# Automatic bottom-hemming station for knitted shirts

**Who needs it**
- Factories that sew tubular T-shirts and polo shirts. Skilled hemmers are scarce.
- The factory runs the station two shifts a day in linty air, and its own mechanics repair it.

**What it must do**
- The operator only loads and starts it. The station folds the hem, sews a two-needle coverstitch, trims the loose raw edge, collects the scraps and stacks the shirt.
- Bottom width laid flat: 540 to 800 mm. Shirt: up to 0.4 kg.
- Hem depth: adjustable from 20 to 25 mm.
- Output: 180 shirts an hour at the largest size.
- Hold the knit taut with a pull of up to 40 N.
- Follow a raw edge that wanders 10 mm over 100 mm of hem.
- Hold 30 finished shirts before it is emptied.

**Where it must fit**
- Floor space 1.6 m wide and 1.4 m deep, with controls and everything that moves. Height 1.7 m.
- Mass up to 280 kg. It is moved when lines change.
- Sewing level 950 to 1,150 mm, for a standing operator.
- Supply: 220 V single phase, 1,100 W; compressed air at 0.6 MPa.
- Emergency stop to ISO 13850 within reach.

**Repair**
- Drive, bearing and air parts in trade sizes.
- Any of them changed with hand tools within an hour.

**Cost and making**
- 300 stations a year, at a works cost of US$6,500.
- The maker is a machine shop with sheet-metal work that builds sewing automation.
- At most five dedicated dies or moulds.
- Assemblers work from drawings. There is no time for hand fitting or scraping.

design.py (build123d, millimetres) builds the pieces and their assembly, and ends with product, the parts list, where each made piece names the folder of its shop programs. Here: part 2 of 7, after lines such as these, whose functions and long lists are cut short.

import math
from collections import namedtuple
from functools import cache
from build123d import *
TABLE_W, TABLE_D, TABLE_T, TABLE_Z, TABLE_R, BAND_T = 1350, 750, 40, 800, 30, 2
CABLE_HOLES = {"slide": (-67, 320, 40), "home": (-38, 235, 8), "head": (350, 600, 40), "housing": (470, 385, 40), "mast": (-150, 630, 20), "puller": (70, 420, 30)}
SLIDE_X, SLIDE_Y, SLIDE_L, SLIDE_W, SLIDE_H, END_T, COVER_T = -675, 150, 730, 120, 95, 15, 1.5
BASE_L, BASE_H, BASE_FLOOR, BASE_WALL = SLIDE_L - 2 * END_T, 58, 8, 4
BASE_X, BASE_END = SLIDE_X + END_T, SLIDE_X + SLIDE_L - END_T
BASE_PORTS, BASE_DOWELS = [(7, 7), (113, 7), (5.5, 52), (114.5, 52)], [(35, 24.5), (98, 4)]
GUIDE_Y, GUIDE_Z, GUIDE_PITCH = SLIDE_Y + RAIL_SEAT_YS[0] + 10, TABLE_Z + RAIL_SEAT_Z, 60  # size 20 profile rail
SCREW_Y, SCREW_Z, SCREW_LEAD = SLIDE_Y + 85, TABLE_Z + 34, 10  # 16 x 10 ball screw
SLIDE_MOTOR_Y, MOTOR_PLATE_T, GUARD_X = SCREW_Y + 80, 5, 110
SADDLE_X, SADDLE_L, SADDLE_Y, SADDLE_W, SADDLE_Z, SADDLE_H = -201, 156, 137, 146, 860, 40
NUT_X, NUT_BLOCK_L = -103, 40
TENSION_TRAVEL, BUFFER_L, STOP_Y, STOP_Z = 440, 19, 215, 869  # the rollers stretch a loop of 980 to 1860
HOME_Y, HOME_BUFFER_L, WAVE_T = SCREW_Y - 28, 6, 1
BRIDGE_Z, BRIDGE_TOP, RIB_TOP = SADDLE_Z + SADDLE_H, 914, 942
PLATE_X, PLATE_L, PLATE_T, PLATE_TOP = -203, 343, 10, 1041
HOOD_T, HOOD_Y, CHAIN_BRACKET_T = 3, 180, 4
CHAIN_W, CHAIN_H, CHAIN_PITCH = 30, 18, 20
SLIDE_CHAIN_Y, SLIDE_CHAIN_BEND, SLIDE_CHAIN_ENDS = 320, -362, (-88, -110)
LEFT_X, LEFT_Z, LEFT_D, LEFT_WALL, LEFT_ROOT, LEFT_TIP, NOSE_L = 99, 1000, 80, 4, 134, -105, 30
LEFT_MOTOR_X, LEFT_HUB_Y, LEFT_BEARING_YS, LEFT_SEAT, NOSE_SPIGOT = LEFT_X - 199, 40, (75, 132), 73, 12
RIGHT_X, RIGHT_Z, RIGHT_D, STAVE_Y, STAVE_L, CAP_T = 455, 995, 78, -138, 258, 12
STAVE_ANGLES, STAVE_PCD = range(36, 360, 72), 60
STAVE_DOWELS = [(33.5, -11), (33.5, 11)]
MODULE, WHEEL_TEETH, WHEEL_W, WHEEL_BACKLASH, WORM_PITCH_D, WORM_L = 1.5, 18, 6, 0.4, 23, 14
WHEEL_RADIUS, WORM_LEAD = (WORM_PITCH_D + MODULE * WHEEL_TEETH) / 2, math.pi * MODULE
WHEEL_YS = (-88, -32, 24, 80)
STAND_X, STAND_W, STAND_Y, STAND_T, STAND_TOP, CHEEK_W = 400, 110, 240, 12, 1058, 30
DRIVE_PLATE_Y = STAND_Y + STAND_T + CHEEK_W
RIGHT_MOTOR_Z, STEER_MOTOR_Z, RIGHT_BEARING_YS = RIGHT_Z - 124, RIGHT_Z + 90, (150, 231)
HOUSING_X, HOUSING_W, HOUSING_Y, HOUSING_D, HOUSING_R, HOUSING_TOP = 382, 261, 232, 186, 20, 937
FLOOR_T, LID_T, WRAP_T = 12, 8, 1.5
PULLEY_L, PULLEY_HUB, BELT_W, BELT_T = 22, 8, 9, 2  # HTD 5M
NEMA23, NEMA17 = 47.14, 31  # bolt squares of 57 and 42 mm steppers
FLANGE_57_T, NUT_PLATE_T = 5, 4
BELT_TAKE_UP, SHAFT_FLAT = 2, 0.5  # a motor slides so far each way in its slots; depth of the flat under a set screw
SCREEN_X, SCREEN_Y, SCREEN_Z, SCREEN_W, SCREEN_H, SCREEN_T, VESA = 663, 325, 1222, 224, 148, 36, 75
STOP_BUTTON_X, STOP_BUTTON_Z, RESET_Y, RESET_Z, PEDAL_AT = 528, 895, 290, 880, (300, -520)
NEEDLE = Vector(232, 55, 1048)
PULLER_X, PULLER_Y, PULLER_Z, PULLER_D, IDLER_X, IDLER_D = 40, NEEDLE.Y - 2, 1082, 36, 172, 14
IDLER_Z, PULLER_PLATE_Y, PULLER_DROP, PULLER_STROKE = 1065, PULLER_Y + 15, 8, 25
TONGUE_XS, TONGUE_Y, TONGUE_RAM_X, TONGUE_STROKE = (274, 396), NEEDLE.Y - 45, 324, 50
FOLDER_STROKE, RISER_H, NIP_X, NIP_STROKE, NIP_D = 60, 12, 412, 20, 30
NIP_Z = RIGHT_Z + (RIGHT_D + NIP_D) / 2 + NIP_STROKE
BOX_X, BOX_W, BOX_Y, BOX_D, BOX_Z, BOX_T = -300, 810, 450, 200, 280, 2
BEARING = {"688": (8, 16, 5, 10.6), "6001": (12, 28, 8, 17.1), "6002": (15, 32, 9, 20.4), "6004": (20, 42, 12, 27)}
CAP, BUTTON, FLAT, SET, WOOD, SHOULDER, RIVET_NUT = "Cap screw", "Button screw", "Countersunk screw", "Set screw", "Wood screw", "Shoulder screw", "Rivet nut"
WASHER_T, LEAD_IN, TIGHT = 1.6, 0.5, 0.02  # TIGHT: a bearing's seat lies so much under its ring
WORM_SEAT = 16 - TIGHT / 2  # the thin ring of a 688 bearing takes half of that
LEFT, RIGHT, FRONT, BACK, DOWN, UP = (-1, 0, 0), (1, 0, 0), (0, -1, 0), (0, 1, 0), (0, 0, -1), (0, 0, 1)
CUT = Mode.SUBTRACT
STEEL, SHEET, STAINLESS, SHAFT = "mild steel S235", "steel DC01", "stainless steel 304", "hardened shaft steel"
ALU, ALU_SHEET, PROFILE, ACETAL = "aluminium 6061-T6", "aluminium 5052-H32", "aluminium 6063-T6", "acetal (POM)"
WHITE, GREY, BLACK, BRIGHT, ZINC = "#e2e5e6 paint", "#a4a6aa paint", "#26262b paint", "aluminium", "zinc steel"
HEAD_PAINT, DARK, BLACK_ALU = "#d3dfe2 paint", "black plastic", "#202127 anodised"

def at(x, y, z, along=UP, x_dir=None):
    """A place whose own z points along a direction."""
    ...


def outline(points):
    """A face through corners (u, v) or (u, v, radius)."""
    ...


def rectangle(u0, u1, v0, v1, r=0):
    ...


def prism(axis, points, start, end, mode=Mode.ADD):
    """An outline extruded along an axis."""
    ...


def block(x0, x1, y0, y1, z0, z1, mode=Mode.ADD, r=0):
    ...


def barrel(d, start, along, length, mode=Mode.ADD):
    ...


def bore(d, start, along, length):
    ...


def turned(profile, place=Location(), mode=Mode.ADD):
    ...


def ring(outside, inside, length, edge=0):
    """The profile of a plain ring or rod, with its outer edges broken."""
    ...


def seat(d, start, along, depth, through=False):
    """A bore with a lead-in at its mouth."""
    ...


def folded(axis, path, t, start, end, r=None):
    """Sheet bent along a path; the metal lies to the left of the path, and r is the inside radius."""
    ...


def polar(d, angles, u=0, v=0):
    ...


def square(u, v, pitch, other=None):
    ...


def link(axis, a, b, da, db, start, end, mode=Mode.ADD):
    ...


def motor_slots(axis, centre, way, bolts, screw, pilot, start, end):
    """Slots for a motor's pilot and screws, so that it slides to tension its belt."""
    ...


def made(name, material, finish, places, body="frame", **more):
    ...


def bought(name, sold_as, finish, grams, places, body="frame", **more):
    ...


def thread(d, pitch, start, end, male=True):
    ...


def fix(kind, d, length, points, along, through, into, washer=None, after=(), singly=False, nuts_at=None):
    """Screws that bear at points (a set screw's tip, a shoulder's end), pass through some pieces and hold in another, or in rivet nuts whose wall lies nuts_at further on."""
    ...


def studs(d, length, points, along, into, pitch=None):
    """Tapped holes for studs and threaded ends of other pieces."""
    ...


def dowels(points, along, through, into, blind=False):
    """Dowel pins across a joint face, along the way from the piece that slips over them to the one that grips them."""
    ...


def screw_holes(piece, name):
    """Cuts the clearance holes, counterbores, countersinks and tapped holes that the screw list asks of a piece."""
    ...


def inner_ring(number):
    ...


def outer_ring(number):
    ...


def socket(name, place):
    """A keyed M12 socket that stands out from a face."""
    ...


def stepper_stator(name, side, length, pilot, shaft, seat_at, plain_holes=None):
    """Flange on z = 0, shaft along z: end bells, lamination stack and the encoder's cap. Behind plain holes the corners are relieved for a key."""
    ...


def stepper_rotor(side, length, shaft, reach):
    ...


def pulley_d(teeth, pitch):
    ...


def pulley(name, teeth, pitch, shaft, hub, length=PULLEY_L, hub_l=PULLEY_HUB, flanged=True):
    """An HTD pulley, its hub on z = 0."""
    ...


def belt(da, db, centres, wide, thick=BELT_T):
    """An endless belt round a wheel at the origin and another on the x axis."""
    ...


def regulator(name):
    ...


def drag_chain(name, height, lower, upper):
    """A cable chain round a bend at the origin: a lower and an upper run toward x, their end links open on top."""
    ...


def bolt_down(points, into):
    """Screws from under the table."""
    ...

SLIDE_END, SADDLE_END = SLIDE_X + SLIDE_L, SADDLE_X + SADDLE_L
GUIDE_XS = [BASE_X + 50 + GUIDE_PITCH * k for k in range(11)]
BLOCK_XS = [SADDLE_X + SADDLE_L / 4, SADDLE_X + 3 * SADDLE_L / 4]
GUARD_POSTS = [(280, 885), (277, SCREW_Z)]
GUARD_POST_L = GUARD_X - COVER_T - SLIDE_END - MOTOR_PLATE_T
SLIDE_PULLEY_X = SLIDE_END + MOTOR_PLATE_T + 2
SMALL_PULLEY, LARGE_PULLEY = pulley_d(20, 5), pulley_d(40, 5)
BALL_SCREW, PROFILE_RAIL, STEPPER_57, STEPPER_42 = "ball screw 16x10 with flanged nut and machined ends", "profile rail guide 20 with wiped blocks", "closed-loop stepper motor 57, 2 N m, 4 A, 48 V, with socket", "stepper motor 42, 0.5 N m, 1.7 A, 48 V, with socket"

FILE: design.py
@made("Nut block", ALU, BRIGHT, at(NUT_X, SCREW_Y, SCREW_Z), "carriage")
def make_nut_block():
    with BuildPart() as holder:
        block(-NUT_BLOCK_L, 0, -21, 21, -24, SADDLE_Z - SCREW_Z)
        seat(28, (0, 0, 0), LEFT, NUT_BLOCK_L, through=True)
        screw_holes(holder, "Nut block")
    return holder.part


@made("Saddle", ALU, BRIGHT, at(SADDLE_X, SADDLE_Y, SADDLE_Z), "carriage")
def make_saddle():
    with BuildPart() as saddle:
        block(0, SADDLE_L, 0, SADDLE_W, 0, SADDLE_H)
        block(0, SADDLE_L, 10, SADDLE_W - 10, 18, SADDLE_H, CUT)  # the slide's cover passes through here
        screw_holes(saddle, "Saddle")
    return saddle.part


@made("Bridge", ALU, BRIGHT, at(SADDLE_X, SADDLE_Y, BRIDGE_Z), "carriage")
def make_bridge():
    with BuildPart() as bridge:
        block(0, SADDLE_L, 0, SADDLE_W, 0, BRIDGE_TOP - BRIDGE_Z)
        block(0, SADDLE_L, PLATE_T, PLATE_T + 25, 0, RIB_TOP - BRIDGE_Z)  # the carriage plate stands against this rib, which shuts the belt's room below
        screw_holes(bridge, "Bridge")
    return bridge.part


@made("Stop post", ALU, BRIGHT, at(BASE_END, STOP_Y, STOP_Z, LEFT))
def make_stop_post():
    with BuildPart() as post:
        turned(ring(14, 0, BASE_END - SADDLE_END - HOME_BUFFER_L))
        screw_holes(post, "Stop post")
    return post.part


def stud_buffer(length):
    with BuildPart() as buffer:
        turned([(0, -8), (5, -8), (5, 0), (15, 0), (15, length, 2), (0, length)])
    return buffer.part


@bought("Slide buffer", "rubber buffer 15 x 19 with M5 stud", "black rubber", 6, at(BASE_X, STOP_Y, STOP_Z, RIGHT), material="rubber", threads=[thread(5, 0.8, (0, 0, 0), (0, 0, -8))])
def make_slide_buffer():
    return stud_buffer(BUFFER_L)


# At the motor's peak thrust this buffer gives 1 of the 3 that lie between the carriage and the head. The driver limits the thrust to 100 N over the whole travel, and creeps over the last 120.
@bought("Home buffer", "polyurethane buffer 15 x 6, 90 Shore A, with M5 stud", "black rubber", 4, at(SADDLE_END + HOME_BUFFER_L, STOP_Y, STOP_Z, LEFT), material="rubber", threads=[thread(5, 0.8, (0, 0, 0), (0, 0, -8))])
def make_home_buffer():
    return stud_buffer(HOME_BUFFER_L)


@bought("Home switch", "inductive proximity switch, side sensing 5 mm, 24 V NPN", "#d9731f plastic", 20, at(NUT_X, HOME_Y, TABLE_Z + BASE_FLOOR), material="PBT")
def make_home_switch():
    with BuildPart() as switch:  # the ball nut's flange passes 3 from its face over the last 10 of the travel
        block(0, 30, -5, 5, 0, 18, r=1)
        screw_holes(switch, "Home switch")
    return switch.part


@made("Slide motor plate", ALU, BRIGHT, at(SLIDE_END, SCREW_Y, SCREW_Z))
def make_slide_motor_plate():
    with BuildPart() as plate:
        prism("X", rectangle(-40, 115, -32, 64, 3), 0, MOTOR_PLATE_T)
        bore(22, (0, 0, 0), RIGHT, MOTOR_PLATE_T)
        motor_slots("X", (SLIDE_MOTOR_Y - SCREW_Y, 0), (1, 0), NEMA23, 4, 38.1, 0, MOTOR_PLATE_T)  # face of a 57 mm stepper
        screw_holes(plate, "Slide motor plate")
    return plate.part


@made("Slide belt guard", SHEET, BLACK, at(GUARD_X, SCREW_Y, TABLE_Z))
def make_slide_belt_guard():
    front, rear, top, deep = -45, 120, 105, -52
    with BuildPart() as guard:
        folded("Z", [(deep, front), (0, front), (0, rear), (deep, rear)], COVER_T, 1, top - 4)
        folded("Y", [(0, top - 10), (0, top), (deep, top)], COVER_T, front + 4, rear - 4)
        screw_holes(guard, "Slide belt guard")
    return guard.part


@made("Guard spacer", STAINLESS, "steel", [at(SLIDE_END + MOTOR_PLATE_T, y, z, RIGHT) for y, z in GUARD_POSTS])
def make_guard_spacer():
    with BuildPart() as spacer:
        turned(ring(8, 5, GUARD_POST_L))
    return spacer.part


MOTORS_57 = [at(SLIDE_END, SLIDE_MOTOR_Y, SCREW_Z, RIGHT, UP), at(LEFT_MOTOR_X, HOOD_Y, LEFT_Z, FRONT), at(RIGHT_X, DRIVE_PLATE_Y + MOTOR_PLATE_T, RIGHT_MOTOR_Z, FRONT)]
MOTOR_57_L, LEFT_PULLEY_Y, RIGHT_PULLEY_Y = 96, HOOD_Y - HOOD_T - 3, DRIVE_PLATE_Y - 3


SOCKET_57, MOTOR_WALLS = at(-14, 0, -MOTOR_57_L, DOWN), (MOTOR_PLATE_T, HOOD_T, MOTOR_PLATE_T)


@bought("Stepper 57 stator", STEPPER_57, BLACK, 1000, [p * Rot(0, 0, turn) for p, turn in zip(MOTORS_57, (180, 180, 0))], ["frame", "carriage", "frame"], material="steel")
def make_stepper_57_stator():
    return stepper_stator("Stepper 57 stator", 57, MOTOR_57_L, 38.1, 8, SOCKET_57, NEMA23)


# Each motor's screws go in from behind, through its flange and the slots, into a plate that slides with it: the belt is tensioned with its guard on.
@made("Motor nut plate", STEEL, ZINC, [p * Pos(0, 0, wall) for p, wall in zip(MOTORS_57, MOTOR_WALLS)], ["frame", "carriage", "frame"])
def make_motor_nut_plate():
    with BuildPart() as plate:
        block(-29.5, 29.5, -29.5, 29.5, 0, NUT_PLATE_T, r=5)
        bore(40, (0, 0, 0), UP, NUT_PLATE_T)
        screw_holes(plate, "Motor nut plate")
    return plate.part


@bought("Stepper 57 rotor", STEPPER_57, "steel", 300, MOTORS_57, ["slide motor", "left motor", "right motor"], material="steel")
def make_stepper_57_rotor():
    return stepper_rotor(57, MOTOR_57_L, 8, 25)


@bought("Pulley 20", "timing pulley HTD 5M, 20 teeth, bore 8", BRIGHT, 35,
        [at(SLIDE_PULLEY_X, SLIDE_MOTOR_Y, SCREW_Z, RIGHT, UP), at(SLIDE_PULLEY_X, SCREW_Y, SCREW_Z, RIGHT, DOWN), at(LEFT_MOTOR_X, LEFT_PULLEY_Y, LEFT_Z, FRONT), at(RIGHT_X, RIGHT_PULLEY_Y, RIGHT_MOTOR_Z, FRONT)],
        ["slide motor", "slide screw", "left motor", "right motor"], material="aluminium")
def make_pulley_20():
    return pulley("Pulley 20", 20, 5, 8, 22)


BELT_IN = (PULLEY_HUB + PULLEY_L - BELT_W) / 2


@bought("Slide belt", "timing belt HTD 260-5M-9", "black rubber", 10, at(SLIDE_PULLEY_X + BELT_IN, SCREW_Y, SCREW_Z, RIGHT), material="rubber")
def make_slide_belt():
    return belt(SMALL_PULLEY, SMALL_PULLEY, SLIDE_MOTOR_Y - SCREW_Y, BELT_W)


@bought("Slide chain", "one-piece flexible cable chain 18 x 30, R48", DARK, 190, at(SLIDE_CHAIN_BEND, SLIDE_CHAIN_Y, (TABLE_Z + BRIDGE_TOP) / 2), material="TPE")
def make_slide_chain():
    return drag_chain("Slide chain", BRIDGE_TOP - TABLE_Z, *(x - SLIDE_CHAIN_BEND for x in SLIDE_CHAIN_ENDS))


@made("Chain bracket", SHEET, BLACK, at(SLIDE_CHAIN_ENDS[1], SADDLE_Y + SADDLE_W, BRIDGE_TOP - CHAIN_H), "carriage")
def make_chain_bracket():
    with BuildPart() as bracket:
        folded("X", [(52, 0), (0, 0), (0, -34)], CHAIN_BRACKET_T, -34, 0)
        screw_holes(bracket, "Chain bracket")
    return bracket.part


def set_screw(d, length, centre, shaft, side, into, *after, flat=0):
    """A set screw that comes from one side and bears on a shaft, or on its flat."""
    fix(SET, d, length, [Vector(centre) + Vector(side) * (shaft / 2 - flat)], -Vector(side), [], into, after=after)


def motor_screws(k, wall):
    flange = Plane(MOTORS_57[k - 1])
    fix(CAP, 4, 16, [flange.from_local_coords((x, y, -FLANGE_57_T)) for x, y in square(0, 0, NEMA23)], flange.z_dir, [f"Stepper 57 stator-{k}", wall], f"Motor nut plate-{k}")


fix(BUTTON, 4, 6, [(SLIDE_X + END_T / 2, SLIDE_Y, TABLE_Z + 29)], BACK, [], "Idle end plate")  # blanks a spare tapped hole
# The end plates are dowelled in line with the milled rail seat; the nut block is tightened last, with the nut run up to the drive end
END_DOWELS = [dowels([(x, SLIDE_Y + y, TABLE_Z + z) for y, z in BASE_DOWELS], way, plate, "Slide base") for x, way, plate in ((BASE_X, RIGHT, "Idle end plate"), (BASE_END, LEFT, "Drive end plate"))]
bolt_down([(x, SLIDE_Y + y) for x in (-480, -20) for y in (17, 100)], "Slide base")
fix(CAP, 5, 20, [(x, GUIDE_Y, GUIDE_Z + 9) for x in GUIDE_XS], DOWN, ["Guide rail"], "Slide base")
fix(CAP, 3, 25, [(NUT_X + x, HOME_Y, TABLE_Z + BASE_FLOOR + 18) for x in (15, 25)], DOWN, ["Home switch"], "Slide base")
fix(CAP, 5, 20, [(SLIDE_X + 6, SLIDE_Y + y, TABLE_Z + z) for y, z in BASE_PORTS], RIGHT, ["Idle end plate"], "Slide base")
fix(CAP, 5, 20, [(SLIDE_END - 6, SLIDE_Y + y, TABLE_Z + z) for y, z in BASE_PORTS], LEFT, ["Drive end plate"], "Slide base")
fix(CAP, 5, 20, [(SLIDE_END - 6, STOP_Y, STOP_Z)], LEFT, ["Drive end plate"], "Stop post")
studs(5, 8, [(BASE_X, STOP_Y, STOP_Z)], LEFT, "Idle end plate")
studs(5, 8, [(SADDLE_END + HOME_BUFFER_L, STOP_Y, STOP_Z)], RIGHT, "Stop post")
fix(CAP, 5, 20, [(NUT_X + 10, y, z) for y, z in polar(38, range(45, 360, 90), SCREW_Y, SCREW_Z)], LEFT, ["Ball nut"], "Nut block")  # the four outer holes of a DIN 69051-5 flange, form B
for k, x in enumerate(BLOCK_XS):
    fix(CAP, 5, 16, [(*p, SADDLE_Z + 11) for p in square(x, GUIDE_Y, 36, 32)], DOWN, ["Saddle"], f"Guide block-{k + 1}")
fix(CAP, 5, 20, [(NUT_X - 30, SCREW_Y + y, SADDLE_Z + 11) for y in (-15, 15)], DOWN, ["Saddle"], "Nut block")
for x, plate in ((SLIDE_X + END_T / 2, "Idle end plate"), (SLIDE_END - END_T / 2, "Drive end plate")):
    fix(BUTTON, 4, 10, [(x, SLIDE_Y + y, TABLE_Z + SLIDE_H) for y in (20, 100)], DOWN, ["Slide cover"], plate)
fix(CAP, 4, 16, [(*p, BRIDGE_Z + 8) for p in square(SADDLE_X + SADDLE_L / 2, SADDLE_Y + SADDLE_W / 2, 110, SADDLE_W - 10)], DOWN, ["Bridge"], "Saddle")
fix(CAP, 5, 16, [(SLIDE_END + MOTOR_PLATE_T, y, z) for y, z in ((203, 850), (203, 882), (240, 882))], LEFT, ["Slide motor plate"], "Drive end plate")
motor_screws(1, "Slide motor plate")
set_screw(4, 6, (SLIDE_PULLEY_X + PULLEY_HUB / 2, SLIDE_MOTOR_Y, SCREW_Z), 8, UP, "Pulley 20-1", flat=SHAFT_FLAT)
set_screw(4, 6, (SLIDE_PULLEY_X + PULLEY_HUB / 2, SCREW_Y, SCREW_Z), 8, DOWN, "Pulley 20-2", flat=SHAFT_FLAT)
fix(CAP, 4, 55, [(GUARD_X, y, z) for y, z in GUARD_POSTS], LEFT, ["Slide belt guard", "Guard spacer"], "Slide motor plate")
fix(CAP, 4, 10, [(SLIDE_CHAIN_ENDS[1] - x, SADDLE_Y + SADDLE_W + CHAIN_BRACKET_T, SADDLE_Z + 11) for x in (9, 25)], FRONT, ["Chain bracket"], "Saddle")
fix(BUTTON, 4, 8, [(SLIDE_CHAIN_ENDS[1] - 13, SLIDE_CHAIN_Y + y, BRIDGE_TOP - CHAIN_H + 3) for y in (-7, 7)], DOWN, ["Slide chain"], "Chain bracket")
fix(WOOD, 4, 25, [(SLIDE_CHAIN_ENDS[0] - 13, SLIDE_CHAIN_Y + y, TABLE_Z + 3) for y in (-7, 7)], DOWN, ["Slide chain"], "Table")


# ---------------------------------------------------------------- carriage and left roller
PLATE_BACK = SADDLE_Y + PLATE_T
LEFT_BORE, LEFT_SCREWS, LEFT_SCREW_Y = LEFT_D - 2 * LEFT_WALL, range(10, 360, 60), LEFT_HUB_Y + 12
SLEEVE_L = LEFT_BEARING_YS[1] + 9 - LEFT_BEARING_YS[0]


def left_axis(y, along=BACK):
    return at(LEFT_X, y, LEFT_Z, along)


@made("Carriage plate", ALU, "#b9bfc2 anodised", at(PLATE_X, SADDLE_Y, BRIDGE_TOP), "carriage")
def make_carriage_plate():
    with BuildPart() as plate:
        block(0, PLATE_L, 0, PLATE_T, 0, PLATE_TOP - BRIDGE_TOP)
        seat(38, (LEFT_X - PLATE_X, 0, LEFT_Z - BRIDGE_TOP), BACK, PLATE_T, through=True)
        screw_holes(plate, "Carriage plate")
    return plate.part


@made("Carriage end", ALU, BRIGHT, at(PLATE_X, PLATE_BACK, RIB_TOP + 1), "carriage")
def make_carriage_end():
    with BuildPart() as bar:
        block(0, 12, 0, 25, 0, PLATE_TOP - RIB_TOP - 2)
        screw_holes(bar, "Carriage end")
    return bar.part


@made("Carriage hood", ALU_SHEET, BRIGHT, at(PLATE_X, HOOD_Y, BRIDGE_TOP), "carriage")
def make_carriage_hood():
    high = PLATE_TOP - BRIDGE_TOP
    with BuildPart() as hood:
        folded("X", [(SADDLE_Y - HOOD_Y, high), (-HOOD_T, high), (-HOOD_T, 0), (32, 0)], HOOD_T, 0, PLATE_L, r=4)
        prism("Y", rectangle(SADDLE_END - PLATE_X, PLATE_L + 10, -10, 43, 3), -10, 40, CUT)
        prism("Y", rectangle(PLATE_L - 8, PLATE_L + 10, 0, high + 10), -60, 10, CUT)
        folded("X", [(-HOOD_T - 29, 33), (0, 33), (0, 50)], HOOD_T, SADDLE_END - PLATE_X + 5, PLATE_L - 8, r=4)  # flanges that guard the belt
        folded("Z", [(PLATE_L - 12, -HOOD_T), (PLATE_L, -HOOD_T), (PLATE_L, -HOOD_T - 29)], HOOD_T, 44, high - 8, r=4)
        motor_slots("Y", (LEFT_MOTOR_X - PLATE_X, LEFT_Z - BRIDGE_TOP), (1, 0), NEMA23, 4, 38.1, -HOOD_T, 0)  # face of a 57 mm stepper
        screw_holes(hood, "Carriage hood")
    return hood.part


def bearing_housing(number, length, body, flange, flange_z, pilot, waist):
    """The profile of a flanged housing with a bearing seat at each end; the pilot lies behind the flange."""
    d, wide = BEARING[number][1] - TIGHT, BEARING[number][2]
    return [(d + 1, 0), (body - 1, 0), (body, 0.5), (body, flange_z - 8), (flange - 1, flange_z - 8), (flange, flange_z - 7.5), (flange, flange_z), (pilot, flange_z), (pilot, length - 0.5), (pilot - 1, length),
            (d + 1, length), (d, length - 0.5), (d, length - wide), (waist, length - wide), (waist, wide), (d, wide), (d, 0.5)]


@made("Left sleeve", ALU, BRIGHT, left_axis(LEFT_BEARING_YS[0]), "carriage")
def make_left_sleeve():
    with BuildPart() as sleeve:
        turned(bearing_housing("6002", SLEEVE_L, 42, 68, SADDLE_Y - LEFT_BEARING_YS[0], 37.95, 27))
        screw_holes(sleeve, "Left sleeve")
    return sleeve.part


@bought("Left bearing inner", "BEARING 6002", None, None, [left_axis(y) for y in LEFT_BEARING_YS], "left roller")
def make_left_bearing_inner():
    return inner_ring("6002")


@bought("Left bearing outer", "BEARING 6002", None, None, [left_axis(y) for y in LEFT_BEARING_YS], "carriage")
def make_left_bearing_outer():
    return outer_ring("6002")


def plain(d, length, inside=0):
    with BuildPart() as rod:
        turned(ring(d, inside, length))
    return rod.part


LEFT_SHAFT_Y = LEFT_TIP - 4  # the shaft runs on into the nose, the tube's second support


@made("Left shaft", SHAFT, "steel", left_axis(LEFT_SHAFT_Y), "left roller")
def make_left_shaft():
    with BuildPart() as shaft:
        turned(ring(15, 0, LEFT_PULLEY_Y - LEFT_SHAFT_Y, LEAD_IN))
    return shaft.part


@made("Left hub", ALU, BRIGHT, left_axis(LEFT_HUB_Y), "left roller")
def make_left_hub():
    d, length = LEFT_SEAT - 0.05, LEFT_BEARING_YS[0] - LEFT_HUB_Y
    with BuildPart() as hub:
        turned([(16, 0), (d - 0.6, 0), (d, 0.3), (d, 19.5), (d - 1, 20), (36, 20), (36, length - 1.5), (35, length - 1), (20, length - 1), (20, length), (16, length), (15.02, length - 0.5), (15.02, 0.5)])
        screw_holes(hub, "Left hub")
    return hub.part


@made("Left spacer", ALU, BRIGHT, left_axis(LEFT_BEARING_YS[1] + 9), "left roller")
def make_left_spacer():
    return plain(20, LEFT_PULLEY_Y - PULLEY_L - LEFT_BEARING_YS[1] - 9, 16)


@made("Left roller tube", ALU, BLACK_ALU, left_axis(LEFT_TIP), "left roller")
def make_left_roller_tube():
    length, hub, mouth = LEFT_ROOT - LEFT_TIP, LEFT_HUB_Y - LEFT_TIP, LEFT_SEAT + 2 * LEAD_IN
    with BuildPart() as tube:  # bored from both ends, for the nose and up to a shoulder for the hub
        turned([(mouth, 0), (LEFT_D, 0), (LEFT_D, length), (mouth, length), (LEFT_SEAT, length - LEAD_IN), (LEFT_SEAT, hub), (LEFT_BORE, hub), (LEFT_BORE, NOSE_SPIGOT + 1), (LEFT_SEAT, NOSE_SPIGOT + 1), (LEFT_SEAT, LEAD_IN)])
        screw_holes(tube, "Left roller tube")
    return tube.part


@made("Roller nose", ALU, BLACK_ALU, left_axis(LEFT_TIP, FRONT), "left roller")
def make_roller_nose():
    spigot, floor = LEFT_SEAT - 0.05, LEFT_TIP - LEFT_SHAFT_Y + 1
    with BuildPart() as nose:
        turned([(0, floor), (15.05, floor), (15.05, LEAD_IN - NOSE_SPIGOT), (16.05, -NOSE_SPIGOT), (spigot - 2, -NOSE_SPIGOT), (spigot, 1 - NOSE_SPIGOT), (spigot, 0), (LEFT_D, 0), (LEFT_D, 10, 12), (14, NOSE_L, 16), (0, NOSE_L)])
    return nose.part


@bought("Left pulley", "timing pulley HTD 5M, 40 teeth, no flanges, bore 15", BRIGHT, 130, left_axis(LEFT_PULLEY_Y, FRONT), "left roller", material="aluminium")
def make_left_pulley():
    return pulley("Left pulley", 40, 5, 15, 38, flanged=False)


@bought("Left belt", "timing belt HTD 550-5M-9", "black rubber", 20, at(LEFT_MOTOR_X, LEFT_PULLEY_Y - BELT_IN, LEFT_Z, FRONT), "carriage", material="rubber")
def make_left_belt():
    return belt(SMALL_PULLEY, LARGE_PULLEY, LEFT_X - LEFT_MOTOR_X, BELT_W)


fix(CAP, 5, 16, [(x, SADDLE_Y + 5, BRIDGE_TOP + 12) for x in (-193, -147, -101, -55)], BACK, ["Carriage plate"], "Bridge")
fix(CAP, 4, 12, [(PLATE_X + 6, SADDLE_Y + 4.5, z) for z in (965, 1018)], BACK, ["Carriage plate"], "Carriage end")
fix(CAP, 5, 12, [(x, PLATE_BACK - 5.5, z) for x, z in polar(55, range(45, 360, 90), LEFT_X, LEFT_Z)], FRONT, ["Carriage plate"], "Left sleeve")
fix(FLAT, 3, 10, [(x, SADDLE_Y + PLATE_T / 2, PLATE_TOP + HOOD_T) for x in (-178, -60, 50)], DOWN, ["Carriage hood"], "Carriage plate")
fix(CAP, 5, 12, [(x, HOOD_Y + 22, BRIDGE_TOP + HOOD_T) for x in (-185, -58)], DOWN, ["Carriage hood"], "Bridge")
motor_screws(2, "Carriage hood")
set_screw(4, 6, (LEFT_MOTOR_X, LEFT_PULLEY_Y - PULLEY_HUB / 2, LEFT_Z), 8, RIGHT, "Pulley 20-3", flat=SHAFT_FLAT)
for side in (UP, RIGHT):
    set_screw(5, 8, (LEFT_X, LEFT_PULLEY_Y - PULLEY_HUB / 2, LEFT_Z), 15, side, "Left pulley")
    set_screw(5, 8, (LEFT_X, LEFT_HUB_Y + 27, LEFT_Z), 15, side, "Left hub", "Left shaft")
for x, z in polar(2, LEFT_SCREWS):
    fix(FLAT, 4, 12, [(LEFT_X + x * (LEFT_D / 2 - 0.3), LEFT_SCREW_Y, LEFT_Z + z * (LEFT_D / 2 - 0.3))], (-x, 0, -z), ["Left roller tube"], "Left hub")


# ---------------------------------------------------------------- right roller with its steering wheels
STAVE_END, STAND_BACK, FLOOR_TOP, LID_Z = STAVE_Y + STAVE_L, STAND_Y + STAND_T, TABLE_Z + FLOOR_T, HOUSING_TOP - LID_T
HOUSING_END, HOUSING_BACK, DRIVE_PLATE_BACK = HOUSING_X + HOUSING_W, HOUSING_Y + HOUSING_D, DRIVE_PLATE_Y + MOTOR_PLATE_T
HUB_L, SPINDLE_Y, WORM_SHAFT_Y, STEER_PULLEY_Y, STEER_PULLEY_L = RIGHT_BEARING_YS[0] - STAVE_END, STAVE_END + 7, STAVE_Y - 5, DRIVE_PLATE_BACK + 2, 18
CHEEK_XS, CHEEK_TOP = (STAND_X + STAND_T / 2, STAND_X + STAND_W - STAND_T / 2), 1040
STEER_PULLEY = pulley_d(24, 3)
*FLOOR_HOLE, BUSH_D = CABLE_HOLES["housing"]
LID_HOLES = [FLOOR_HOLE, (597, FLOOR_HOLE[1])]  # cable ways


def right_axis(y, along=BACK):
    return at(RIGHT_X, y, RIGHT_Z, along)


def housing_outline(r):
    return [(0, 0, r), (HOUSING_W, 0, r), (HOUSING_W, HOUSING_D), (0, HOUSING_D)]


@made("Housing floor", ALU, BRIGHT, at(HOUSING_X, HOUSING_Y, TABLE_Z))
def make_housing_floor():
    with BuildPart() as floor:
        prism("Z", housing_outline(HOUSING_R + 1), 0, FLOOR_T)
        bore(BUSH_D, (FLOOR_HOLE[0] - HOUSING_X, FLOOR_HOLE[1] - HOUSING_Y, 0), UP, FLOOR_T)
        screw_holes(floor, "Housing floor")
    return floor.part


@made("Housing lid", ALU, "#c4c8cb anodised", at(HOUSING_X, HOUSING_Y, LID_Z))
def make_housing_lid():
    with BuildPart() as lid:
        prism("Z", housing_outline(HOUSING_R + 1), 0, LID_T)
        block(STAND_X - HOUSING_X - 2, STAND_X + STAND_W - HOUSING_X + 2, -10, DRIVE_PLATE_BACK - HOUSING_Y + 2, 0, LID_T, CUT, r=3)
        block(-10, 30, -10, 26, 0, LID_T, CUT)
        for x, y in LID_HOLES:
            bore(BUSH_D, (x - HOUSING_X, y - HOUSING_Y, 0), UP, LID_T)
        screw_holes(lid, "Housing lid")
    return lid.part


@bought("Cable grommet", "soft push-in grommet for a 40 hole in plate", "black rubber", 3, [at(*FLOOR_HOLE, FLOOR_TOP), *(at(x, y, HOUSING_TOP) for x, y in LID_HOLES)], material="rubber")
def make_cable_grommet():
    with BuildPart() as grommet:
        turned([(BUSH_D - 3, -LID_T), (BUSH_D - 0.5, -LID_T), (BUSH_D + 0.4, 1 - LID_T), (BUSH_D + 0.4, 0), (BUSH_D + 4, 0), (BUSH_D + 4, 1.2), (BUSH_D - 3, 1.2)])
    return grommet.part


@made("Housing wrap", SHEET, WHITE, at(HOUSING_X, HOUSING_Y, TABLE_Z + 1))
def make_housing_wrap():
    with BuildPart() as wrap:
        folded("Z", [(HOUSING_W, HOUSING_D), (HOUSING_W, 0), (0, 0), (0, HOUSING_D)], WRAP_T, 0, HOUSING_TOP - TABLE_Z - 1, r=HOUSING_R)
        bore(22.4, (STOP_BUTTON_X - HOUSING_X, 1, STOP_BUTTON_Z - TABLE_Z - 1), FRONT, 4)  # 22 mm panel holes
        bore(22.4, (HOUSING_W - 1, RESET_Y - HOUSING_Y, RESET_Z - TABLE_Z - 1), RIGHT, 4)
        screw_holes(wrap, "Housing wrap")
    return wrap.part


@made("Housing back", SHEET, WHITE, at(HOUSING_X, HOUSING_BACK, TABLE_Z + 1))
def make_housing_back():
    with BuildPart() as panel:
        prism("Y", rectangle(0, HOUSING_W, 0, HOUSING_TOP - TABLE_Z - 1, 2), 0, WRAP_T)
        for x in range(40, 140, 12):
            link("Y", (x, 45), (x, 100), 5, 5, 0, WRAP_T, CUT)  # vents behind the motor
        screw_holes(panel, "Housing back")
    return panel.part


# The stop button faces the operator, to the right of the roller and below it; a second one is on the start pedal
STOP_BUTTON, PEDAL = "emergency stop button 22 mm, latching, 2 NC", "hooded foot switch, 1 NO, with latching emergency stop button, 2 NC, 24 V"
BUTTON_SEATS = [at(STOP_BUTTON_X, HOUSING_Y - WRAP_T, STOP_BUTTON_Z, FRONT), at(HOUSING_END + WRAP_T, RESET_Y, RESET_Z, RIGHT)]


@bought("Stop button", STOP_BUTTON, "#c8201c plastic", 45, BUTTON_SEATS[0], material="PA6", threads=[thread(22, 1, (0, 0, 0), (0, 0, -12))])
def make_stop_button():
    with BuildPart() as button:
        turned([(0, -42), (19, -42), (19, -12), (22, -12), (22, 0), (29, 0), (29, 9), (20, 9), (20, 15), (38, 15), (38, 26, 7), (0, 26)])
    return button.part


@bought("Reset button", "push button 22 mm, 1 NO, 24 V", "#2757b0 plastic", 25, BUTTON_SEATS[1], material="PA6", threads=[thread(22, 1, (0, 0, 0), (0, 0, -12))])
def make_reset_button():
    with BuildPart() as button:
        turned([(0, -42), (19, -42), (19, -12), (22, -12), (22, 0), (29, 0), (29, 10, 2), (23, 10), (23, 9), (0, 9)])
    return button.part


@bought("Stop button ring", "lock ring M22x1", DARK, 3, [p * at(0, 0, -WRAP_T, DOWN) for p in BUTTON_SEATS], material="PA6", threads=[thread(22, 1, (0, 0, 0), (0, 0, 6), male=False)])
def make_stop_button_ring():
    return plain(29, 6, 22)


@bought("Start pedal", PEDAL, "#55585c paint", 900, at(*PEDAL_AT, 0), material="aluminium")
def make_start_pedal():
    with BuildPart() as pedal:
        prism("X", [(0, 0), (200, 0), (200, 60, 15), (140, 110, 20), (0, 110)], -70, 70)
        prism("X", [(0, 4), (150, 4), (150, 80), (130, 107, 10), (0, 107)], -67, 67, CUT)
        prism("X", [(25, 28, 3), (151, 4), (151, 18), (25, 36, 3)], -38, 38)
    return pedal.part


@bought("Pedal stop button", PEDAL, "#c8201c plastic", 40, at(PEDAL_AT[0], PEDAL_AT[1] + 70, 110), material="PA6")
def make_pedal_stop_button():
    with BuildPart() as button:
        turned([(0, 0), (36, 0), (36, 10), (22, 10), (22, 16), (60, 16), (60, 28, 9), (0, 28)])
    return button.part


@made("Roller stand", ALU, BRIGHT, at(STAND_X, STAND_Y, FLOOR_TOP))
def make_roller_stand():
    with BuildPart() as stand:
        block(0, STAND_W, 0, STAND_T, 0, STAND_TOP - FLOOR_TOP)
        seat(50, (RIGHT_X - STAND_X, 0, RIGHT_Z - FLOOR_TOP), BACK, STAND_T, through=True)
        screw_holes(stand, "Roller stand")
    return stand.part


@made("Stand cheek", ALU, BRIGHT, [at(x, STAND_BACK, FLOOR_TOP) for x in CHEEK_XS])
def make_stand_cheek():
    with BuildPart() as cheek:
        block(-STAND_T / 2, STAND_T / 2, 0, CHEEK_W, 0, CHEEK_TOP - FLOOR_TOP)
        screw_holes(cheek, "Stand cheek")
    return cheek.part


@made("Stand cap", STAINLESS, "steel", at(STAND_X, STAND_BACK, CHEEK_TOP))  # guards the spindle's belt
def make_stand_cap():
    with BuildPart() as cap:
        block(0, STAND_W, 0.5, CHEEK_W - 0.5, 0, COVER_T, r=2)
        screw_holes(cap, "Stand cap")
    return cap.part


@made("Drive plate", ALU, BRIGHT, at(RIGHT_X, DRIVE_PLATE_Y, RIGHT_Z))
def make_drive_plate():
    low, high, side = FLOOR_TOP + 2 - RIGHT_Z, STEER_MOTOR_Z - RIGHT_Z + 25, STAND_W / 2
    with BuildPart() as plate:
        prism("Y", [(-side, low, 3), (side, low, 3), (side, 45, 3), (24, 62, 5), (24, high, 3), (-24, high, 3), (-24, 62, 5), (-side, 45, 3)], 0, MOTOR_PLATE_T)
        bore(WORM_SEAT, (0, 0, 0), BACK, MOTOR_PLATE_T)  # seat of a 688 bearing
        motor_slots("Y", (0, RIGHT_MOTOR_Z - RIGHT_Z), (0, 1), NEMA23, 4, 38.1, 0, MOTOR_PLATE_T)  # face of a 57 mm stepper
        motor_slots("Y", (0, STEER_MOTOR_Z - RIGHT_Z), (0, 1), NEMA17, 3, 22, 0, MOTOR_PLATE_T)  # face of a 42 mm stepper
        screw_holes(plate, "Drive plate")
    return plate.part


@made("Steering guard", SHEET, WHITE, at(RIGHT_X, DRIVE_PLATE_BACK, RIGHT_Z))
def make_steering_guard():
    low, high, deep = -22, STEER_MOTOR_Z - RIGHT_Z + 22, 24
    with BuildPart() as guard:
        folded("Z", [(-46, 0), (-22, 0), (-22, deep), (22, deep), (22, 0), (46, 0)], WRAP_T, low, high)
        for side in (-1, 1):
            block(*sorted((20.5 * side, 50 * side)), -1, 5, 36, 130, CUT)
        folded("X", [(1, high + 3), (deep, high + 3), (deep, high - 10)], WRAP_T, -19, 19)
        folded("X", [(deep, low + 10), (deep, low - 3), (1, low - 3)], WRAP_T, -19, 19)
        screw_holes(guard, "Steering guard")
    return guard.part


@made("Spindle housing", ALU, BLACK_ALU, right_axis(RIGHT_BEARING_YS[0]))
def make_spindle_housing():
    with BuildPart() as housing:
        turned(bearing_housing("6004", RIGHT_BEARING_YS[1] + 12 - RIGHT_BEARING_YS[0], 53, 78, STAND_Y - RIGHT_BEARING_YS[0], 49.95, 36))
        screw_holes(housing, "Spindle housing")
    return housing.part


@bought("Spindle bearing inner", "BEARING 6004", None, None, [right_axis(y) for y in RIGHT_BEARING_YS], "right roller")
def make_spindle_bearing_inner():
    return inner_ring("6004")


@bought("Spindle bearing outer", "BEARING 6004", None, None, [right_axis(y) for y in RIGHT_BEARING_YS])
def make_spindle_bearing_outer():
    return outer_ring("6004")


@made("Spindle", SHAFT, "steel", right_axis(SPINDLE_Y), "right roller")
def make_spindle():
    with BuildPart() as spindle:
        turned(ring(20, 12, RIGHT_PULLEY_Y - SPINDLE_Y, LEAD_IN))
    return spindle.part


@made("Spindle spacer", ALU, BRIGHT, right_axis(RIGHT_BEARING_YS[1] + 12), "right roller")
def make_spindle_spacer():
    return plain(25, RIGHT_PULLEY_Y - PULLEY_L - RIGHT_BEARING_YS[1] - 12, 21)


@bought("Spindle pulley", "timing pulley HTD 5M, 40 teeth, no flanges, bore 20", BRIGHT, 120, right_axis(RIGHT_PULLEY_Y, FRONT), "right roller", material="aluminium")
def make_spindle_pulley():
    return pulley("Spindle pulley", 40, 5, 20, 40, flanged=False)


@bought("Right belt", "timing belt HTD 400-5M-9", "black rubber", 15, at(RIGHT_X, RIGHT_PULLEY_Y - BELT_IN, RIGHT_MOTOR_Z, FRONT, UP), material="rubber")
def make_right_belt():
    return belt(SMALL_PULLEY, LARGE_PULLEY, RIGHT_Z - RIGHT_MOTOR_Z, BELT_W)


@made("Roller hub", ALU, BLACK_ALU, right_axis(STAVE_END), "right roller")
def make_roller_hub():
    with BuildPart() as hub:
        turned([(17, 0), (RIGHT_D - 1, 0), (RIGHT_D, 0.5), (RIGHT_D, CAP_T - 0.5), (RIGHT_D - 1, CAP_T), (40, CAP_T), (40, HUB_L - 1.5), (39, HUB_L - 1), (26, HUB_L - 1), (26, HUB_L),
                (21, HUB_L), (20.02, HUB_L - 0.5), (20.02, 7), (13, 7), (13, 5), (WORM_SEAT, 5), (WORM_SEAT, 0.5)])
        screw_holes(hub, "Roller hub")
    return hub.part

@made("Roller cap", ALU, BLACK_ALU, right_axis(STAVE_Y, FRONT), "right roller")
def make_roller_cap():
    with BuildPart() as cap:
        turned([(17, 0), (RIGHT_D - 1, 0), (RIGHT_D, 0.5), (RIGHT_D, CAP_T, 4), (44, CAP_T), (10, CAP_T + 5, 20), (0, CAP_T + 5), (0, 7), (13, 7), (13, 5), (WORM_SEAT, 5), (WORM_SEAT, 0.5)])
        screw_holes(cap, "Roller cap")
    return cap.part


STAVES = [right_axis(0) * Rot(0, 0, a) for a in STAVE_ANGLES]
STAVE_NECK, STAVE_FOOT, STAVE_BRIM, STAVE_HALF = 8, 18, 30, 34.5  # half width, radii of its foot and brim, half angle


@made("Stave", PROFILE, BLACK_ALU, [p * Pos(0, 0, STAVE_Y) for p in STAVES], "right roller")
def make_stave():
    rim = polar(RIGHT_D, (-STAVE_HALF, 0, STAVE_HALF))
    brim = STAVE_BRIM * math.tan(math.radians(STAVE_HALF))
    with BuildPart() as stave:
        with BuildSketch():
            with BuildLine():
                ThreePointArc(*rim)
                Polyline(rim[2], (STAVE_BRIM, brim), (STAVE_BRIM, STAVE_NECK), (STAVE_FOOT, STAVE_NECK), (STAVE_FOOT, -STAVE_NECK), (STAVE_BRIM, -STAVE_NECK), (STAVE_BRIM, -brim), rim[0])
            make_face()
        extrude(amount=STAVE_L)
        for z in (y - STAVE_Y for y in WHEEL_YS):
            link("X", (0, z - 15), (0, z + 15), WHEEL_W + 0.6, WHEEL_W + 0.6, STAVE_FOOT, RIGHT_D / 2, CUT)
            bore(2.98, (WHEEL_RADIUS, -STAVE_NECK, z), BACK, 2 * STAVE_NECK)
        screw_holes(stave, "Stave")
    return stave.part


def wheel_phase(angle):
    """How far a wheel is turned so that its tooth stands in the worm's groove."""
    return -math.degrees(WORM_LEAD * angle / 360 / (MODULE * WHEEL_TEETH / 2))


WHEEL_SEATS = [(p * Pos(WHEEL_RADIUS, 0, y) * Rot(90, 0, 0), a) for p, a in zip(STAVES, STAVE_ANGLES) for y in WHEEL_YS]
WHEELS = [f"steering wheel {k + 1}" for k in range(len(WHEEL_SEATS))]


@made("Steering wheel", ACETAL, "white plastic", [p * Rot(0, 0, wheel_phase(a)) * Pos(0, 0, -WHEEL_W / 2) for p, a in WHEEL_SEATS], WHEELS)
def make_steering_wheel():
    pitch_r, pressure = MODULE * WHEEL_TEETH / 2, math.radians(20)
    base, tip, root = pitch_r * math.cos(pressure), pitch_r + MODULE, pitch_r - 1.25 * MODULE

    def half_angle(r):
        a = math.acos(min(base / r, 1))
        return math.degrees((WORM_LEAD / 2 - WHEEL_BACKLASH) / (2 * pitch_r) + math.tan(pressure) - pressure - math.tan(a) + a)

    def point(r, a):
        return Vector(polar(2 * r, [a])[0])

    edges, step = [], 360 / WHEEL_TEETH
    for k in range(WHEEL_TEETH):
        rise, fall = ([point(r, k * step + side * half_angle(r)) for r in (base, pitch_r + 0.2, tip)] for side in (-1, 1))
        foot, heel, toe = (point(root, k * step + a) for a in (-half_angle(base) - 1.5, half_angle(base) + 1.5, step - half_angle(base) - 1.5))
        edges += [Edge.make_line(foot, rise[0]), Edge.make_three_point_arc(*rise), Edge.make_three_point_arc(rise[2], point(tip, k * step), fall[2]),
                  Edge.make_three_point_arc(*fall[::-1]), Edge.make_line(fall[0], heel), Edge.make_three_point_arc(heel, point(root, (k + 0.5) * step), toe)]
    with BuildPart() as wheel:
        extrude(Face(Wire(edges)), WHEEL_W, dir=UP)
        bore(3.1, (0, 0, 0), UP, WHEEL_W)
    return wheel.part


@bought("Wheel pin", "ISO2338 3x16", None, None, [p * Pos(0, 0, -STAVE_NECK) for p, _ in WHEEL_SEATS], "right roller")
def make_wheel_pin():
    with BuildPart() as pin:
        turned(ring(3, 0, 2 * STAVE_NECK, 0.3))
    return pin.part


WORM_HUB, WORM_HUB_D = 10, 18
WORM_PROFILE = [(9, -WORM_L / 2 - WORM_HUB), (WORM_HUB_D - 1, -WORM_L / 2 - WORM_HUB), (WORM_HUB_D, 0.5 - WORM_L / 2 - WORM_HUB), (WORM_HUB_D, -WORM_L / 2), (WORM_PITCH_D + 2 * MODULE, -WORM_L / 2),
                (WORM_PITCH_D + 2 * MODULE, WORM_L / 2), (9, WORM_L / 2), (8.02, WORM_L / 2 - 0.5), (8.02, 0.5 - WORM_L / 2 - WORM_HUB)]
WORM_ROOT = WORM_PITCH_D / 2 - 1.25 * MODULE
WORM_GAP = WORM_LEAD / 2 - 2.5 * MODULE * math.tan(math.radians(20))  # the groove's width at its root


@made("Worm", "free-cutting steel 11SMnPb30", "steel", [right_axis(y) for y in WHEEL_YS], "steering")
def make_worm():
    out = WORM_PITCH_D / 2 + MODULE + 0.5
    wide = WORM_GAP / 2 + (out - WORM_ROOT) * math.tan(math.radians(20))
    section = Plane.XZ * outline([(WORM_ROOT, -WORM_GAP / 2), (out, -wide), (out, wide), (WORM_ROOT, WORM_GAP / 2)])
    groove = Solid.sweep(section, Wire([Edge.make_helix(WORM_LEAD, WORM_LEAD, WORM_PITCH_D / 2)]), is_frenet=True)
    with BuildPart() as worm:
        turned(WORM_PROFILE)
        screw_holes(worm, "Worm")
        for turn in range(-2, 2):
            add(Pos(0, 0, turn * WORM_LEAD) * groove, mode=CUT, clean=False)
    return worm.part


@made("Worm shaft", SHAFT, "steel", right_axis(WORM_SHAFT_Y), "steering")
def make_worm_shaft():
    with BuildPart() as shaft:
        turned(ring(8, 0, STEER_PULLEY_Y + STEER_PULLEY_L - WORM_SHAFT_Y, LEAD_IN))
    return shaft.part


@made("Worm spacer", STAINLESS, "steel", [right_axis(y) for y in (STAVE_Y, WHEEL_YS[-1] + WORM_L / 2)], "steering")  # carry the worms' thrust to the bearings
def make_worm_spacer():
    return plain(10, STAVE_END - WHEEL_YS[-1] - WORM_L / 2, 8.4)


WORM_BEARINGS = [right_axis(y) for y in (WORM_SHAFT_Y, STAVE_END, DRIVE_PLATE_Y)]


@bought("Worm bearing inner", "BEARING 688", None, None, WORM_BEARINGS, "steering")
def make_worm_bearing_inner():
    return inner_ring("688")


@bought("Worm bearing outer", "BEARING 688", None, None, WORM_BEARINGS, ["right roller", "right roller", "frame"])
def make_worm_bearing_outer():
    return outer_ring("688")


MOTORS_42 = [at(RIGHT_X, DRIVE_PLATE_Y, STEER_MOTOR_Z, BACK), at(PULLER_X, PULLER_PLATE_Y + MOTOR_PLATE_T, PULLER_Z, FRONT, LEFT)]
MOTOR_42_L, SOCKET_42 = 48, at(21, 0, -40, RIGHT)


@bought("Stepper 42 stator", STEPPER_42, "#6d696b paint", 290, MOTORS_42, ["frame", "puller"], material="steel")
def make_stepper_42_stator():
    return stepper_stator("Stepper 42 stator", 42, MOTOR_42_L, 22, 5, SOCKET_42)


@bought("Stepper 42 rotor", STEPPER_42, "steel", 80, MOTORS_42, ["steering motor", "puller wheel"], material="steel")
def make_stepper_42_rotor():
    return stepper_rotor(42, MOTOR_42_L, 5, 24)


@bought("Steering pulley", "timing pulley HTD 3M, 24 teeth, bore 8", BRIGHT, 15, right_axis(STEER_PULLEY_Y), "steering", material="aluminium")
def make_steering_pulley():
    return pulley("Steering pulley", 24, 3, 8, 20, STEER_PULLEY_L, 7)


@bought("Steering motor pulley", "timing pulley HTD 3M, 24 teeth, bore 5", BRIGHT, 16, at(RIGHT_X, STEER_PULLEY_Y, STEER_MOTOR_Z, BACK), "steering motor", material="aluminium")
def make_steering_motor_pulley():
    return pulley("Steering motor pulley", 24, 3, 5, 20, STEER_PULLEY_L, 7)


@bought("Steering belt", "timing belt HTD 252-3M-6", "black rubber", 5, at(RIGHT_X, STEER_PULLEY_Y + 9.5, RIGHT_Z, BACK, UP), material="rubber")
def make_steering_belt():
    return belt(STEER_PULLEY, STEER_PULLEY, STEER_MOTOR_Z - RIGHT_Z, 6, 1.3)


@made("Screen arm", ALU, BLACK_ALU, at(SCREEN_X, SCREEN_Y, HOUSING_TOP))
def make_screen_arm():
    middle, pad = SCREEN_Z - HOUSING_TOP, VESA / 2 + 10
    with BuildPart() as arm:
        prism("Y", [(-115, 0), (-71, 0), (-71, 52, 14), (-30, 76, 30), (-14, middle - pad, 10), (pad, middle - pad, 8), (pad, middle + pad, 8), (-pad - 6, middle + pad, 8),
                    (-pad - 6, middle - pad, 60), (-68, 102, 20), (-115, 76, 30)], 0, 12)
        screw_holes(arm, "Screen arm")
    return arm.part


TOUCHSCREEN, SCREEN_SOCKET = "touchscreen panel 7 inch, 24 V 8 W, RS-485, VESA 75", at(-12, -15, -SCREEN_H / 2, DOWN)


@bought("Screen case", TOUCHSCREEN, "#2b2d33 plastic", 650, at(SCREEN_X, SCREEN_Y, SCREEN_Z), material="ABS")
def make_screen_case():
    w, h = SCREEN_W / 2, SCREEN_H / 2
    with BuildPart() as case:
        prism("Y", rectangle(-w, w, -h, h, 10), -SCREEN_T, 0)
        fillet(case.faces().sort_by(Axis.Y)[0].edges(), 4)
        prism("Y", rectangle(16 - w, w - 16, 14 - h, h - 14, 4), -SCREEN_T, 1.5 - SCREEN_T, CUT)
        prism("Y", rectangle(-84, 84, -49, 49, 1), -SCREEN_T, 4 - SCREEN_T, CUT)
        barrel(5, (91, 1.5 - SCREEN_T, 46), FRONT, 1)  # power lamp
        socket("Screen case", SCREEN_SOCKET)
        screw_holes(case, "Screen case")
    return case.part


@bought("Screen glass", TOUCHSCREEN, "#dcdde8 plastic", 60, at(SCREEN_X, SCREEN_Y - SCREEN_T + 4, SCREEN_Z), material="PET")
def make_screen_glass():
    with BuildPart() as glass:
        prism("Y", rectangle(-84, 84, -49, 49, 1), -1.5, 0)
    return glass.part


REGULATOR_AT, AMPLIFIER_AT, REGULATOR = (543, 268), (605, 272), "air regulator G1/8 with foot, 0.05 to 0.6 MPa"


@bought("Nip regulator", REGULATOR, BRIGHT, 130, at(*REGULATOR_AT, HOUSING_TOP), material="aluminium")
def make_nip_regulator():
    return regulator("Nip regulator")


PULLER_REGULATOR = at(370, BOX_Y, 660, FRONT)


@bought("Regulator knob", REGULATOR, "#1f86b8 plastic", 10, [p * Pos(0, 0, 66) for p in (at(*REGULATOR_AT, HOUSING_TOP), PULLER_REGULATOR)], material="acetal")
def make_regulator_knob():
    with BuildPart() as knob:
        turned([(0, 0), (26, 0), (24, 20, 4), (0, 20)])
        with PolarLocations(14, 10):
            Cylinder(2, 40, mode=CUT)
    return knob.part


@bought("Sensor amplifiers", "fibre sensor amplifier block, 4 channels, 24 V", "#3a3f44 plastic", 140, at(*AMPLIFIER_AT, HOUSING_TOP), material="PC")
def make_sensor_amplifiers():
    with BuildPart() as bank:
        block(-32, 32, -18, 18, 0, 4, r=2)
        for x in (-21, -10, 1, 12):
            prism("X", [(-28, 4), (28, 4), (28, 36, 3), (-16, 36, 3), (-28, 26, 3)], x, x + 9.5)
        screw_holes(bank, "Sensor amplifiers")
    return bank.part


bolt_down([(x, y) for x in (HOUSING_X + 18, HOUSING_END - 20) for y in (310, 400)], "Housing floor")
fix(CAP, 6, 20, [(RIGHT_X + x, STAND_Y + STAND_T / 2, TABLE_Z + 7) for x in (-25, 25)], UP, ["Housing floor"], "Roller stand")
for k, x in enumerate(CHEEK_XS):
    fix(CAP, 6, 20, [(x, STAND_BACK + 20, TABLE_Z + 7)], UP, ["Housing floor"], f"Stand cheek-{k + 1}")
    fix(CAP, 5, 16, [(x, STAND_Y + 5.5, z) for z in (860, 1005)], BACK, ["Roller stand"], f"Stand cheek-{k + 1}")
    fix(CAP, 5, 16, [(x, DRIVE_PLATE_BACK, z) for z in (885, 960)], FRONT, ["Drive plate"], f"Stand cheek-{k + 1}")
fix(BUTTON, 3, 8, [(x, STAND_BACK + CHEEK_W / 2, CHEEK_TOP + COVER_T) for x in CHEEK_XS], DOWN, ["Stand cap"], "Stand cheek")
fix(CAP, 5, 16, [(x, STAND_Y - 8, z) for x, z in polar(65, range(45, 360, 90), RIGHT_X, RIGHT_Z)], BACK, ["Spindle housing"], "Roller stand")
motor_screws(3, "Drive plate")
fix(CAP, 3, 10, [(x, DRIVE_PLATE_BACK, z) for x, z in square(RIGHT_X, STEER_MOTOR_Z, NEMA17)], FRONT, ["Drive plate"], "Stepper 42 stator-1")
fix(BUTTON, 4, 6, [(RIGHT_X + x, DRIVE_PLATE_BACK + WRAP_T, RIGHT_Z + 8) for x in (-36, 36)], FRONT, ["Steering guard"], "Drive plate")
set_screw(4, 6, (RIGHT_X, RIGHT_PULLEY_Y - PULLEY_HUB / 2, RIGHT_MOTOR_Z), 8, RIGHT, "Pulley 20-4", flat=SHAFT_FLAT)
for side in (UP, RIGHT):
    set_screw(5, 8, (RIGHT_X, STAVE_END + 20, RIGHT_Z), 20, side, "Roller hub", "Spindle")
for x, z in polar(2, (60, 120)):
    set_screw(5, 8, (RIGHT_X, RIGHT_PULLEY_Y - PULLEY_HUB / 2, RIGHT_Z), 20, (x, 0, z), "Spindle pulley")
set_screw(3, 5, (RIGHT_X, STEER_PULLEY_Y + 3.5, RIGHT_Z), 8, RIGHT, "Steering pulley")
set_screw(3, 6, (RIGHT_X, STEER_PULLEY_Y + 3.5, STEER_MOTOR_Z), 5, RIGHT, "Steering motor pulley", flat=SHAFT_FLAT)
for k, y in enumerate(WHEEL_YS):
    set_screw(4, 5, (RIGHT_X, y - WORM_L / 2 - WORM_HUB / 2 - 0.5, RIGHT_Z), 8, UP, f"Worm-{k + 1}")
# Two dowels at each end locate a stave; those in the hub are driven in from behind
HUB_DOWELS = [dowels([(p * Pos(*spot, STAVE_END)).position for spot in STAVE_DOWELS], FRONT, "Roller hub", f"Stave-{k + 1}") for k, p in enumerate(STAVES)]
CAP_DOWELS = [dowels([(p * Pos(*spot, STAVE_Y)).position for spot in STAVE_DOWELS], BACK, "Roller cap", f"Stave-{k + 1}", blind=True) for k, p in enumerate(STAVES)]
for k, stave in enumerate(STAVES):
    fix(CAP, 4, 16, [(stave * Pos(STAVE_PCD / 2, 0, STAVE_Y - 8)).position], BACK, ["Roller cap"], f"Stave-{k + 1}")
    fix(CAP, 4, 16, [(stave * Pos(STAVE_PCD / 2, 0, STAVE_END + 8)).position], FRONT, ["Roller hub"], f"Stave-{k + 1}", after=HUB_DOWELS[k].split(", "))
for z, plate in ((TABLE_Z + FLOOR_T / 2 + 1, "Housing floor"), (LID_Z + LID_T / 2, "Housing lid")):
    fix(BUTTON, 3, 8, [(HOUSING_END - 32, HOUSING_Y - WRAP_T, z)], BACK, ["Housing wrap"], plate)
    fix(BUTTON, 3, 8, [(HOUSING_END + WRAP_T, 345, z)], LEFT, ["Housing wrap"], plate)
    fix(BUTTON, 3, 8, [(HOUSING_X - WRAP_T, 345, z)], RIGHT, ["Housing wrap"], plate)
    fix(BUTTON, 3, 8, [(x, HOUSING_BACK + WRAP_T, z) for x in (HOUSING_X + 40, HOUSING_END - 40)], FRONT, ["Housing back"], plate)
fix(CAP, 6, 25, [(SCREEN_X + x, SCREEN_Y + 6, LID_Z) for x in (-107, -79)], UP, ["Housing lid"], "Screen arm")
fix(CAP, 4, 20, [(x, SCREEN_Y + 12, z) for x, z in square(SCREEN_X, SCREEN_Z, VESA)], FRONT, ["Screen arm"], "Screen case")
fix(CAP, 4, 10, [(REGULATOR_AT[0], REGULATOR_AT[1] + y, HOUSING_TOP + 3) for y in (-22, 22)], DOWN, ["Nip regulator"], "Housing lid")
fix(CAP, 4, 10, [(AMPLIFIER_AT[0] + x, AMPLIFIER_AT[1], HOUSING_TOP + 4) for x in (-27, 27)], DOWN, ["Sensor amplifiers"], "Housing lid")


# ---------------------------------------------------------------- nip wheel, cloth sensors, cloth plate and folder
NIP_POST_Z, NIP_POST_TOP, NIP_POST_W, NIP_FACE = 1024, 1207, 22, STAND_Y - 12  # the post is 1 wider each side than the slide
NIP_SLIDE_Z, NIP_ARM_Z, NIP_ARM_Y, NIP_PLATE_Y, NIP_PLATE_T = 1100, 1095, NIP_FACE - 30, NEEDLE.Y + 21, 10
NIP_SLIDE = "compact slide cylinder 10 x 25"
FOLDER_RAM, TONGUE_RAM = (f"guided cylinder 16 x {stroke} with stroke adjuster and flow controls" for stroke in (FOLDER_STROKE, TONGUE_STROKE))
HEM_SENSOR_X, HEM_SENSOR_Y, HEM_SENSOR_Z, SENSOR_BRACKET_T = 372, NEEDLE.Y + 14, 1120, 3


@made("Nip post", ALU, BRIGHT, at(NIP_X, NIP_FACE, NIP_POST_Z))
def make_nip_post():
    with BuildPart() as post:
        block(-NIP_POST_W / 2, NIP_POST_W / 2, 0, 12, 0, NIP_POST_TOP - NIP_POST_Z)
        screw_holes(post, "Nip post")
    return post.part


@bought("Nip slide body", NIP_SLIDE, BRIGHT, 110, at(NIP_X, NIP_FACE, NIP_SLIDE_Z), material="aluminium")
def make_nip_slide_body():
    with BuildPart() as body:
        block(-10, 10, -22, 0, 0, 66, r=1.5)
        block(-4, 4, -26, -22, 0, 66)
        bore(10, (0, -14, 15), UP, 15 + NIP_STROKE)  # 5 of the stroke are left when the wheel meets the roller
        bore(4.06, (0, -14, 0), UP, 20)
        screw_holes(body, "Nip slide body")
    return body.part


@bought("Nip slide table", NIP_SLIDE, "steel", 60, at(NIP_X, NIP_FACE, NIP_SLIDE_Z), "nip", material="steel")
def make_nip_slide_table():
    with BuildPart() as table:
        block(-10, 10, -30, -22.5, 0, 55)
        block(-4.04, 4.04, -26.04, -22, 0, 55, CUT)
        block(-10, 10, -30, -6, -5, 0)
        barrel(4, (0, -14, 0), UP, 20 + NIP_STROKE)
        barrel(9.94, (0, -14, 20 + NIP_STROKE), UP, 10)
        screw_holes(table, "Nip slide table")
    return table.part


@made("Nip arm", ALU, BRIGHT, at(NIP_X, NIP_ARM_Y, NIP_ARM_Z), "nip")
def make_nip_arm():
    tip = NIP_PLATE_Y + NIP_PLATE_T - NIP_ARM_Y
    with BuildPart() as arm:
        prism("X", [(0, 0), (0, 60), (-10, 60), (-10, 22, 5), (tip, 22), (tip, 0)], -6, 6)
        screw_holes(arm, "Nip arm")
    return arm.part


@made("Nip plate", ALU, BRIGHT, at(RIGHT_X, NIP_PLATE_Y, NIP_Z), "nip")
def make_nip_plate():
    x, z = NIP_X - RIGHT_X, NIP_ARM_Z - NIP_Z
    with BuildPart() as plate:
        prism("Y", [(x - 8, z - 2, 3), (-6, -10, 4), (10, -10, 8), (10, 8, 8), (x + 8, z + 24, 3), (x - 8, z + 24, 3)], 0, NIP_PLATE_T)
        screw_holes(plate, "Nip plate")
    return plate.part


@bought("Nip wheel", "polyurethane guide roller 30 x 11, bore 8, with collar", "black rubber", 22, at(RIGHT_X, NIP_PLATE_Y - 0.2, NIP_Z, FRONT), "nip wheel", material="polyurethane")
def make_nip_wheel():
    with BuildPart() as wheel:
        turned([(8.03, 0), (13, 0), (13, 3), (NIP_D, 3, 2), (NIP_D, 14, 2), (13, 14), (13, 15.6), (8.03, 15.6)])
    return wheel.part


@bought("Pressure switch", "digital pressure switch, 24 V, 1 MPa", "#1e1f26 plastic", 45, at(NIP_X, NIP_FACE, NIP_POST_TOP - 17), material="PBT")
def make_pressure_switch():
    with BuildPart() as switch:
        prism("Y", rectangle(-14, 14, -17, 17, 2), -26, 0)
        prism("Y", rectangle(-10, 10, -2, 12, 1), -26, -25, CUT)
        for x in (-7, 0, 7):
            barrel(4, (x, -26, -9), FRONT, 1)
        screw_holes(switch, "Pressure switch")
    return switch.part


@made("Sensor bracket", STAINLESS, "steel", at(NIP_X - NIP_POST_W / 2, HEM_SENSOR_Y, HEM_SENSOR_Z))
def make_sensor_bracket():
    with BuildPart() as bracket:
        folded("Z", [(HEM_SENSOR_X - NIP_X, 0), (0, 0), (0, STAND_Y - HEM_SENSOR_Y + 1)], SENSOR_BRACKET_T, -16, 16)
        screw_holes(bracket, "Sensor bracket")
    return bracket.part
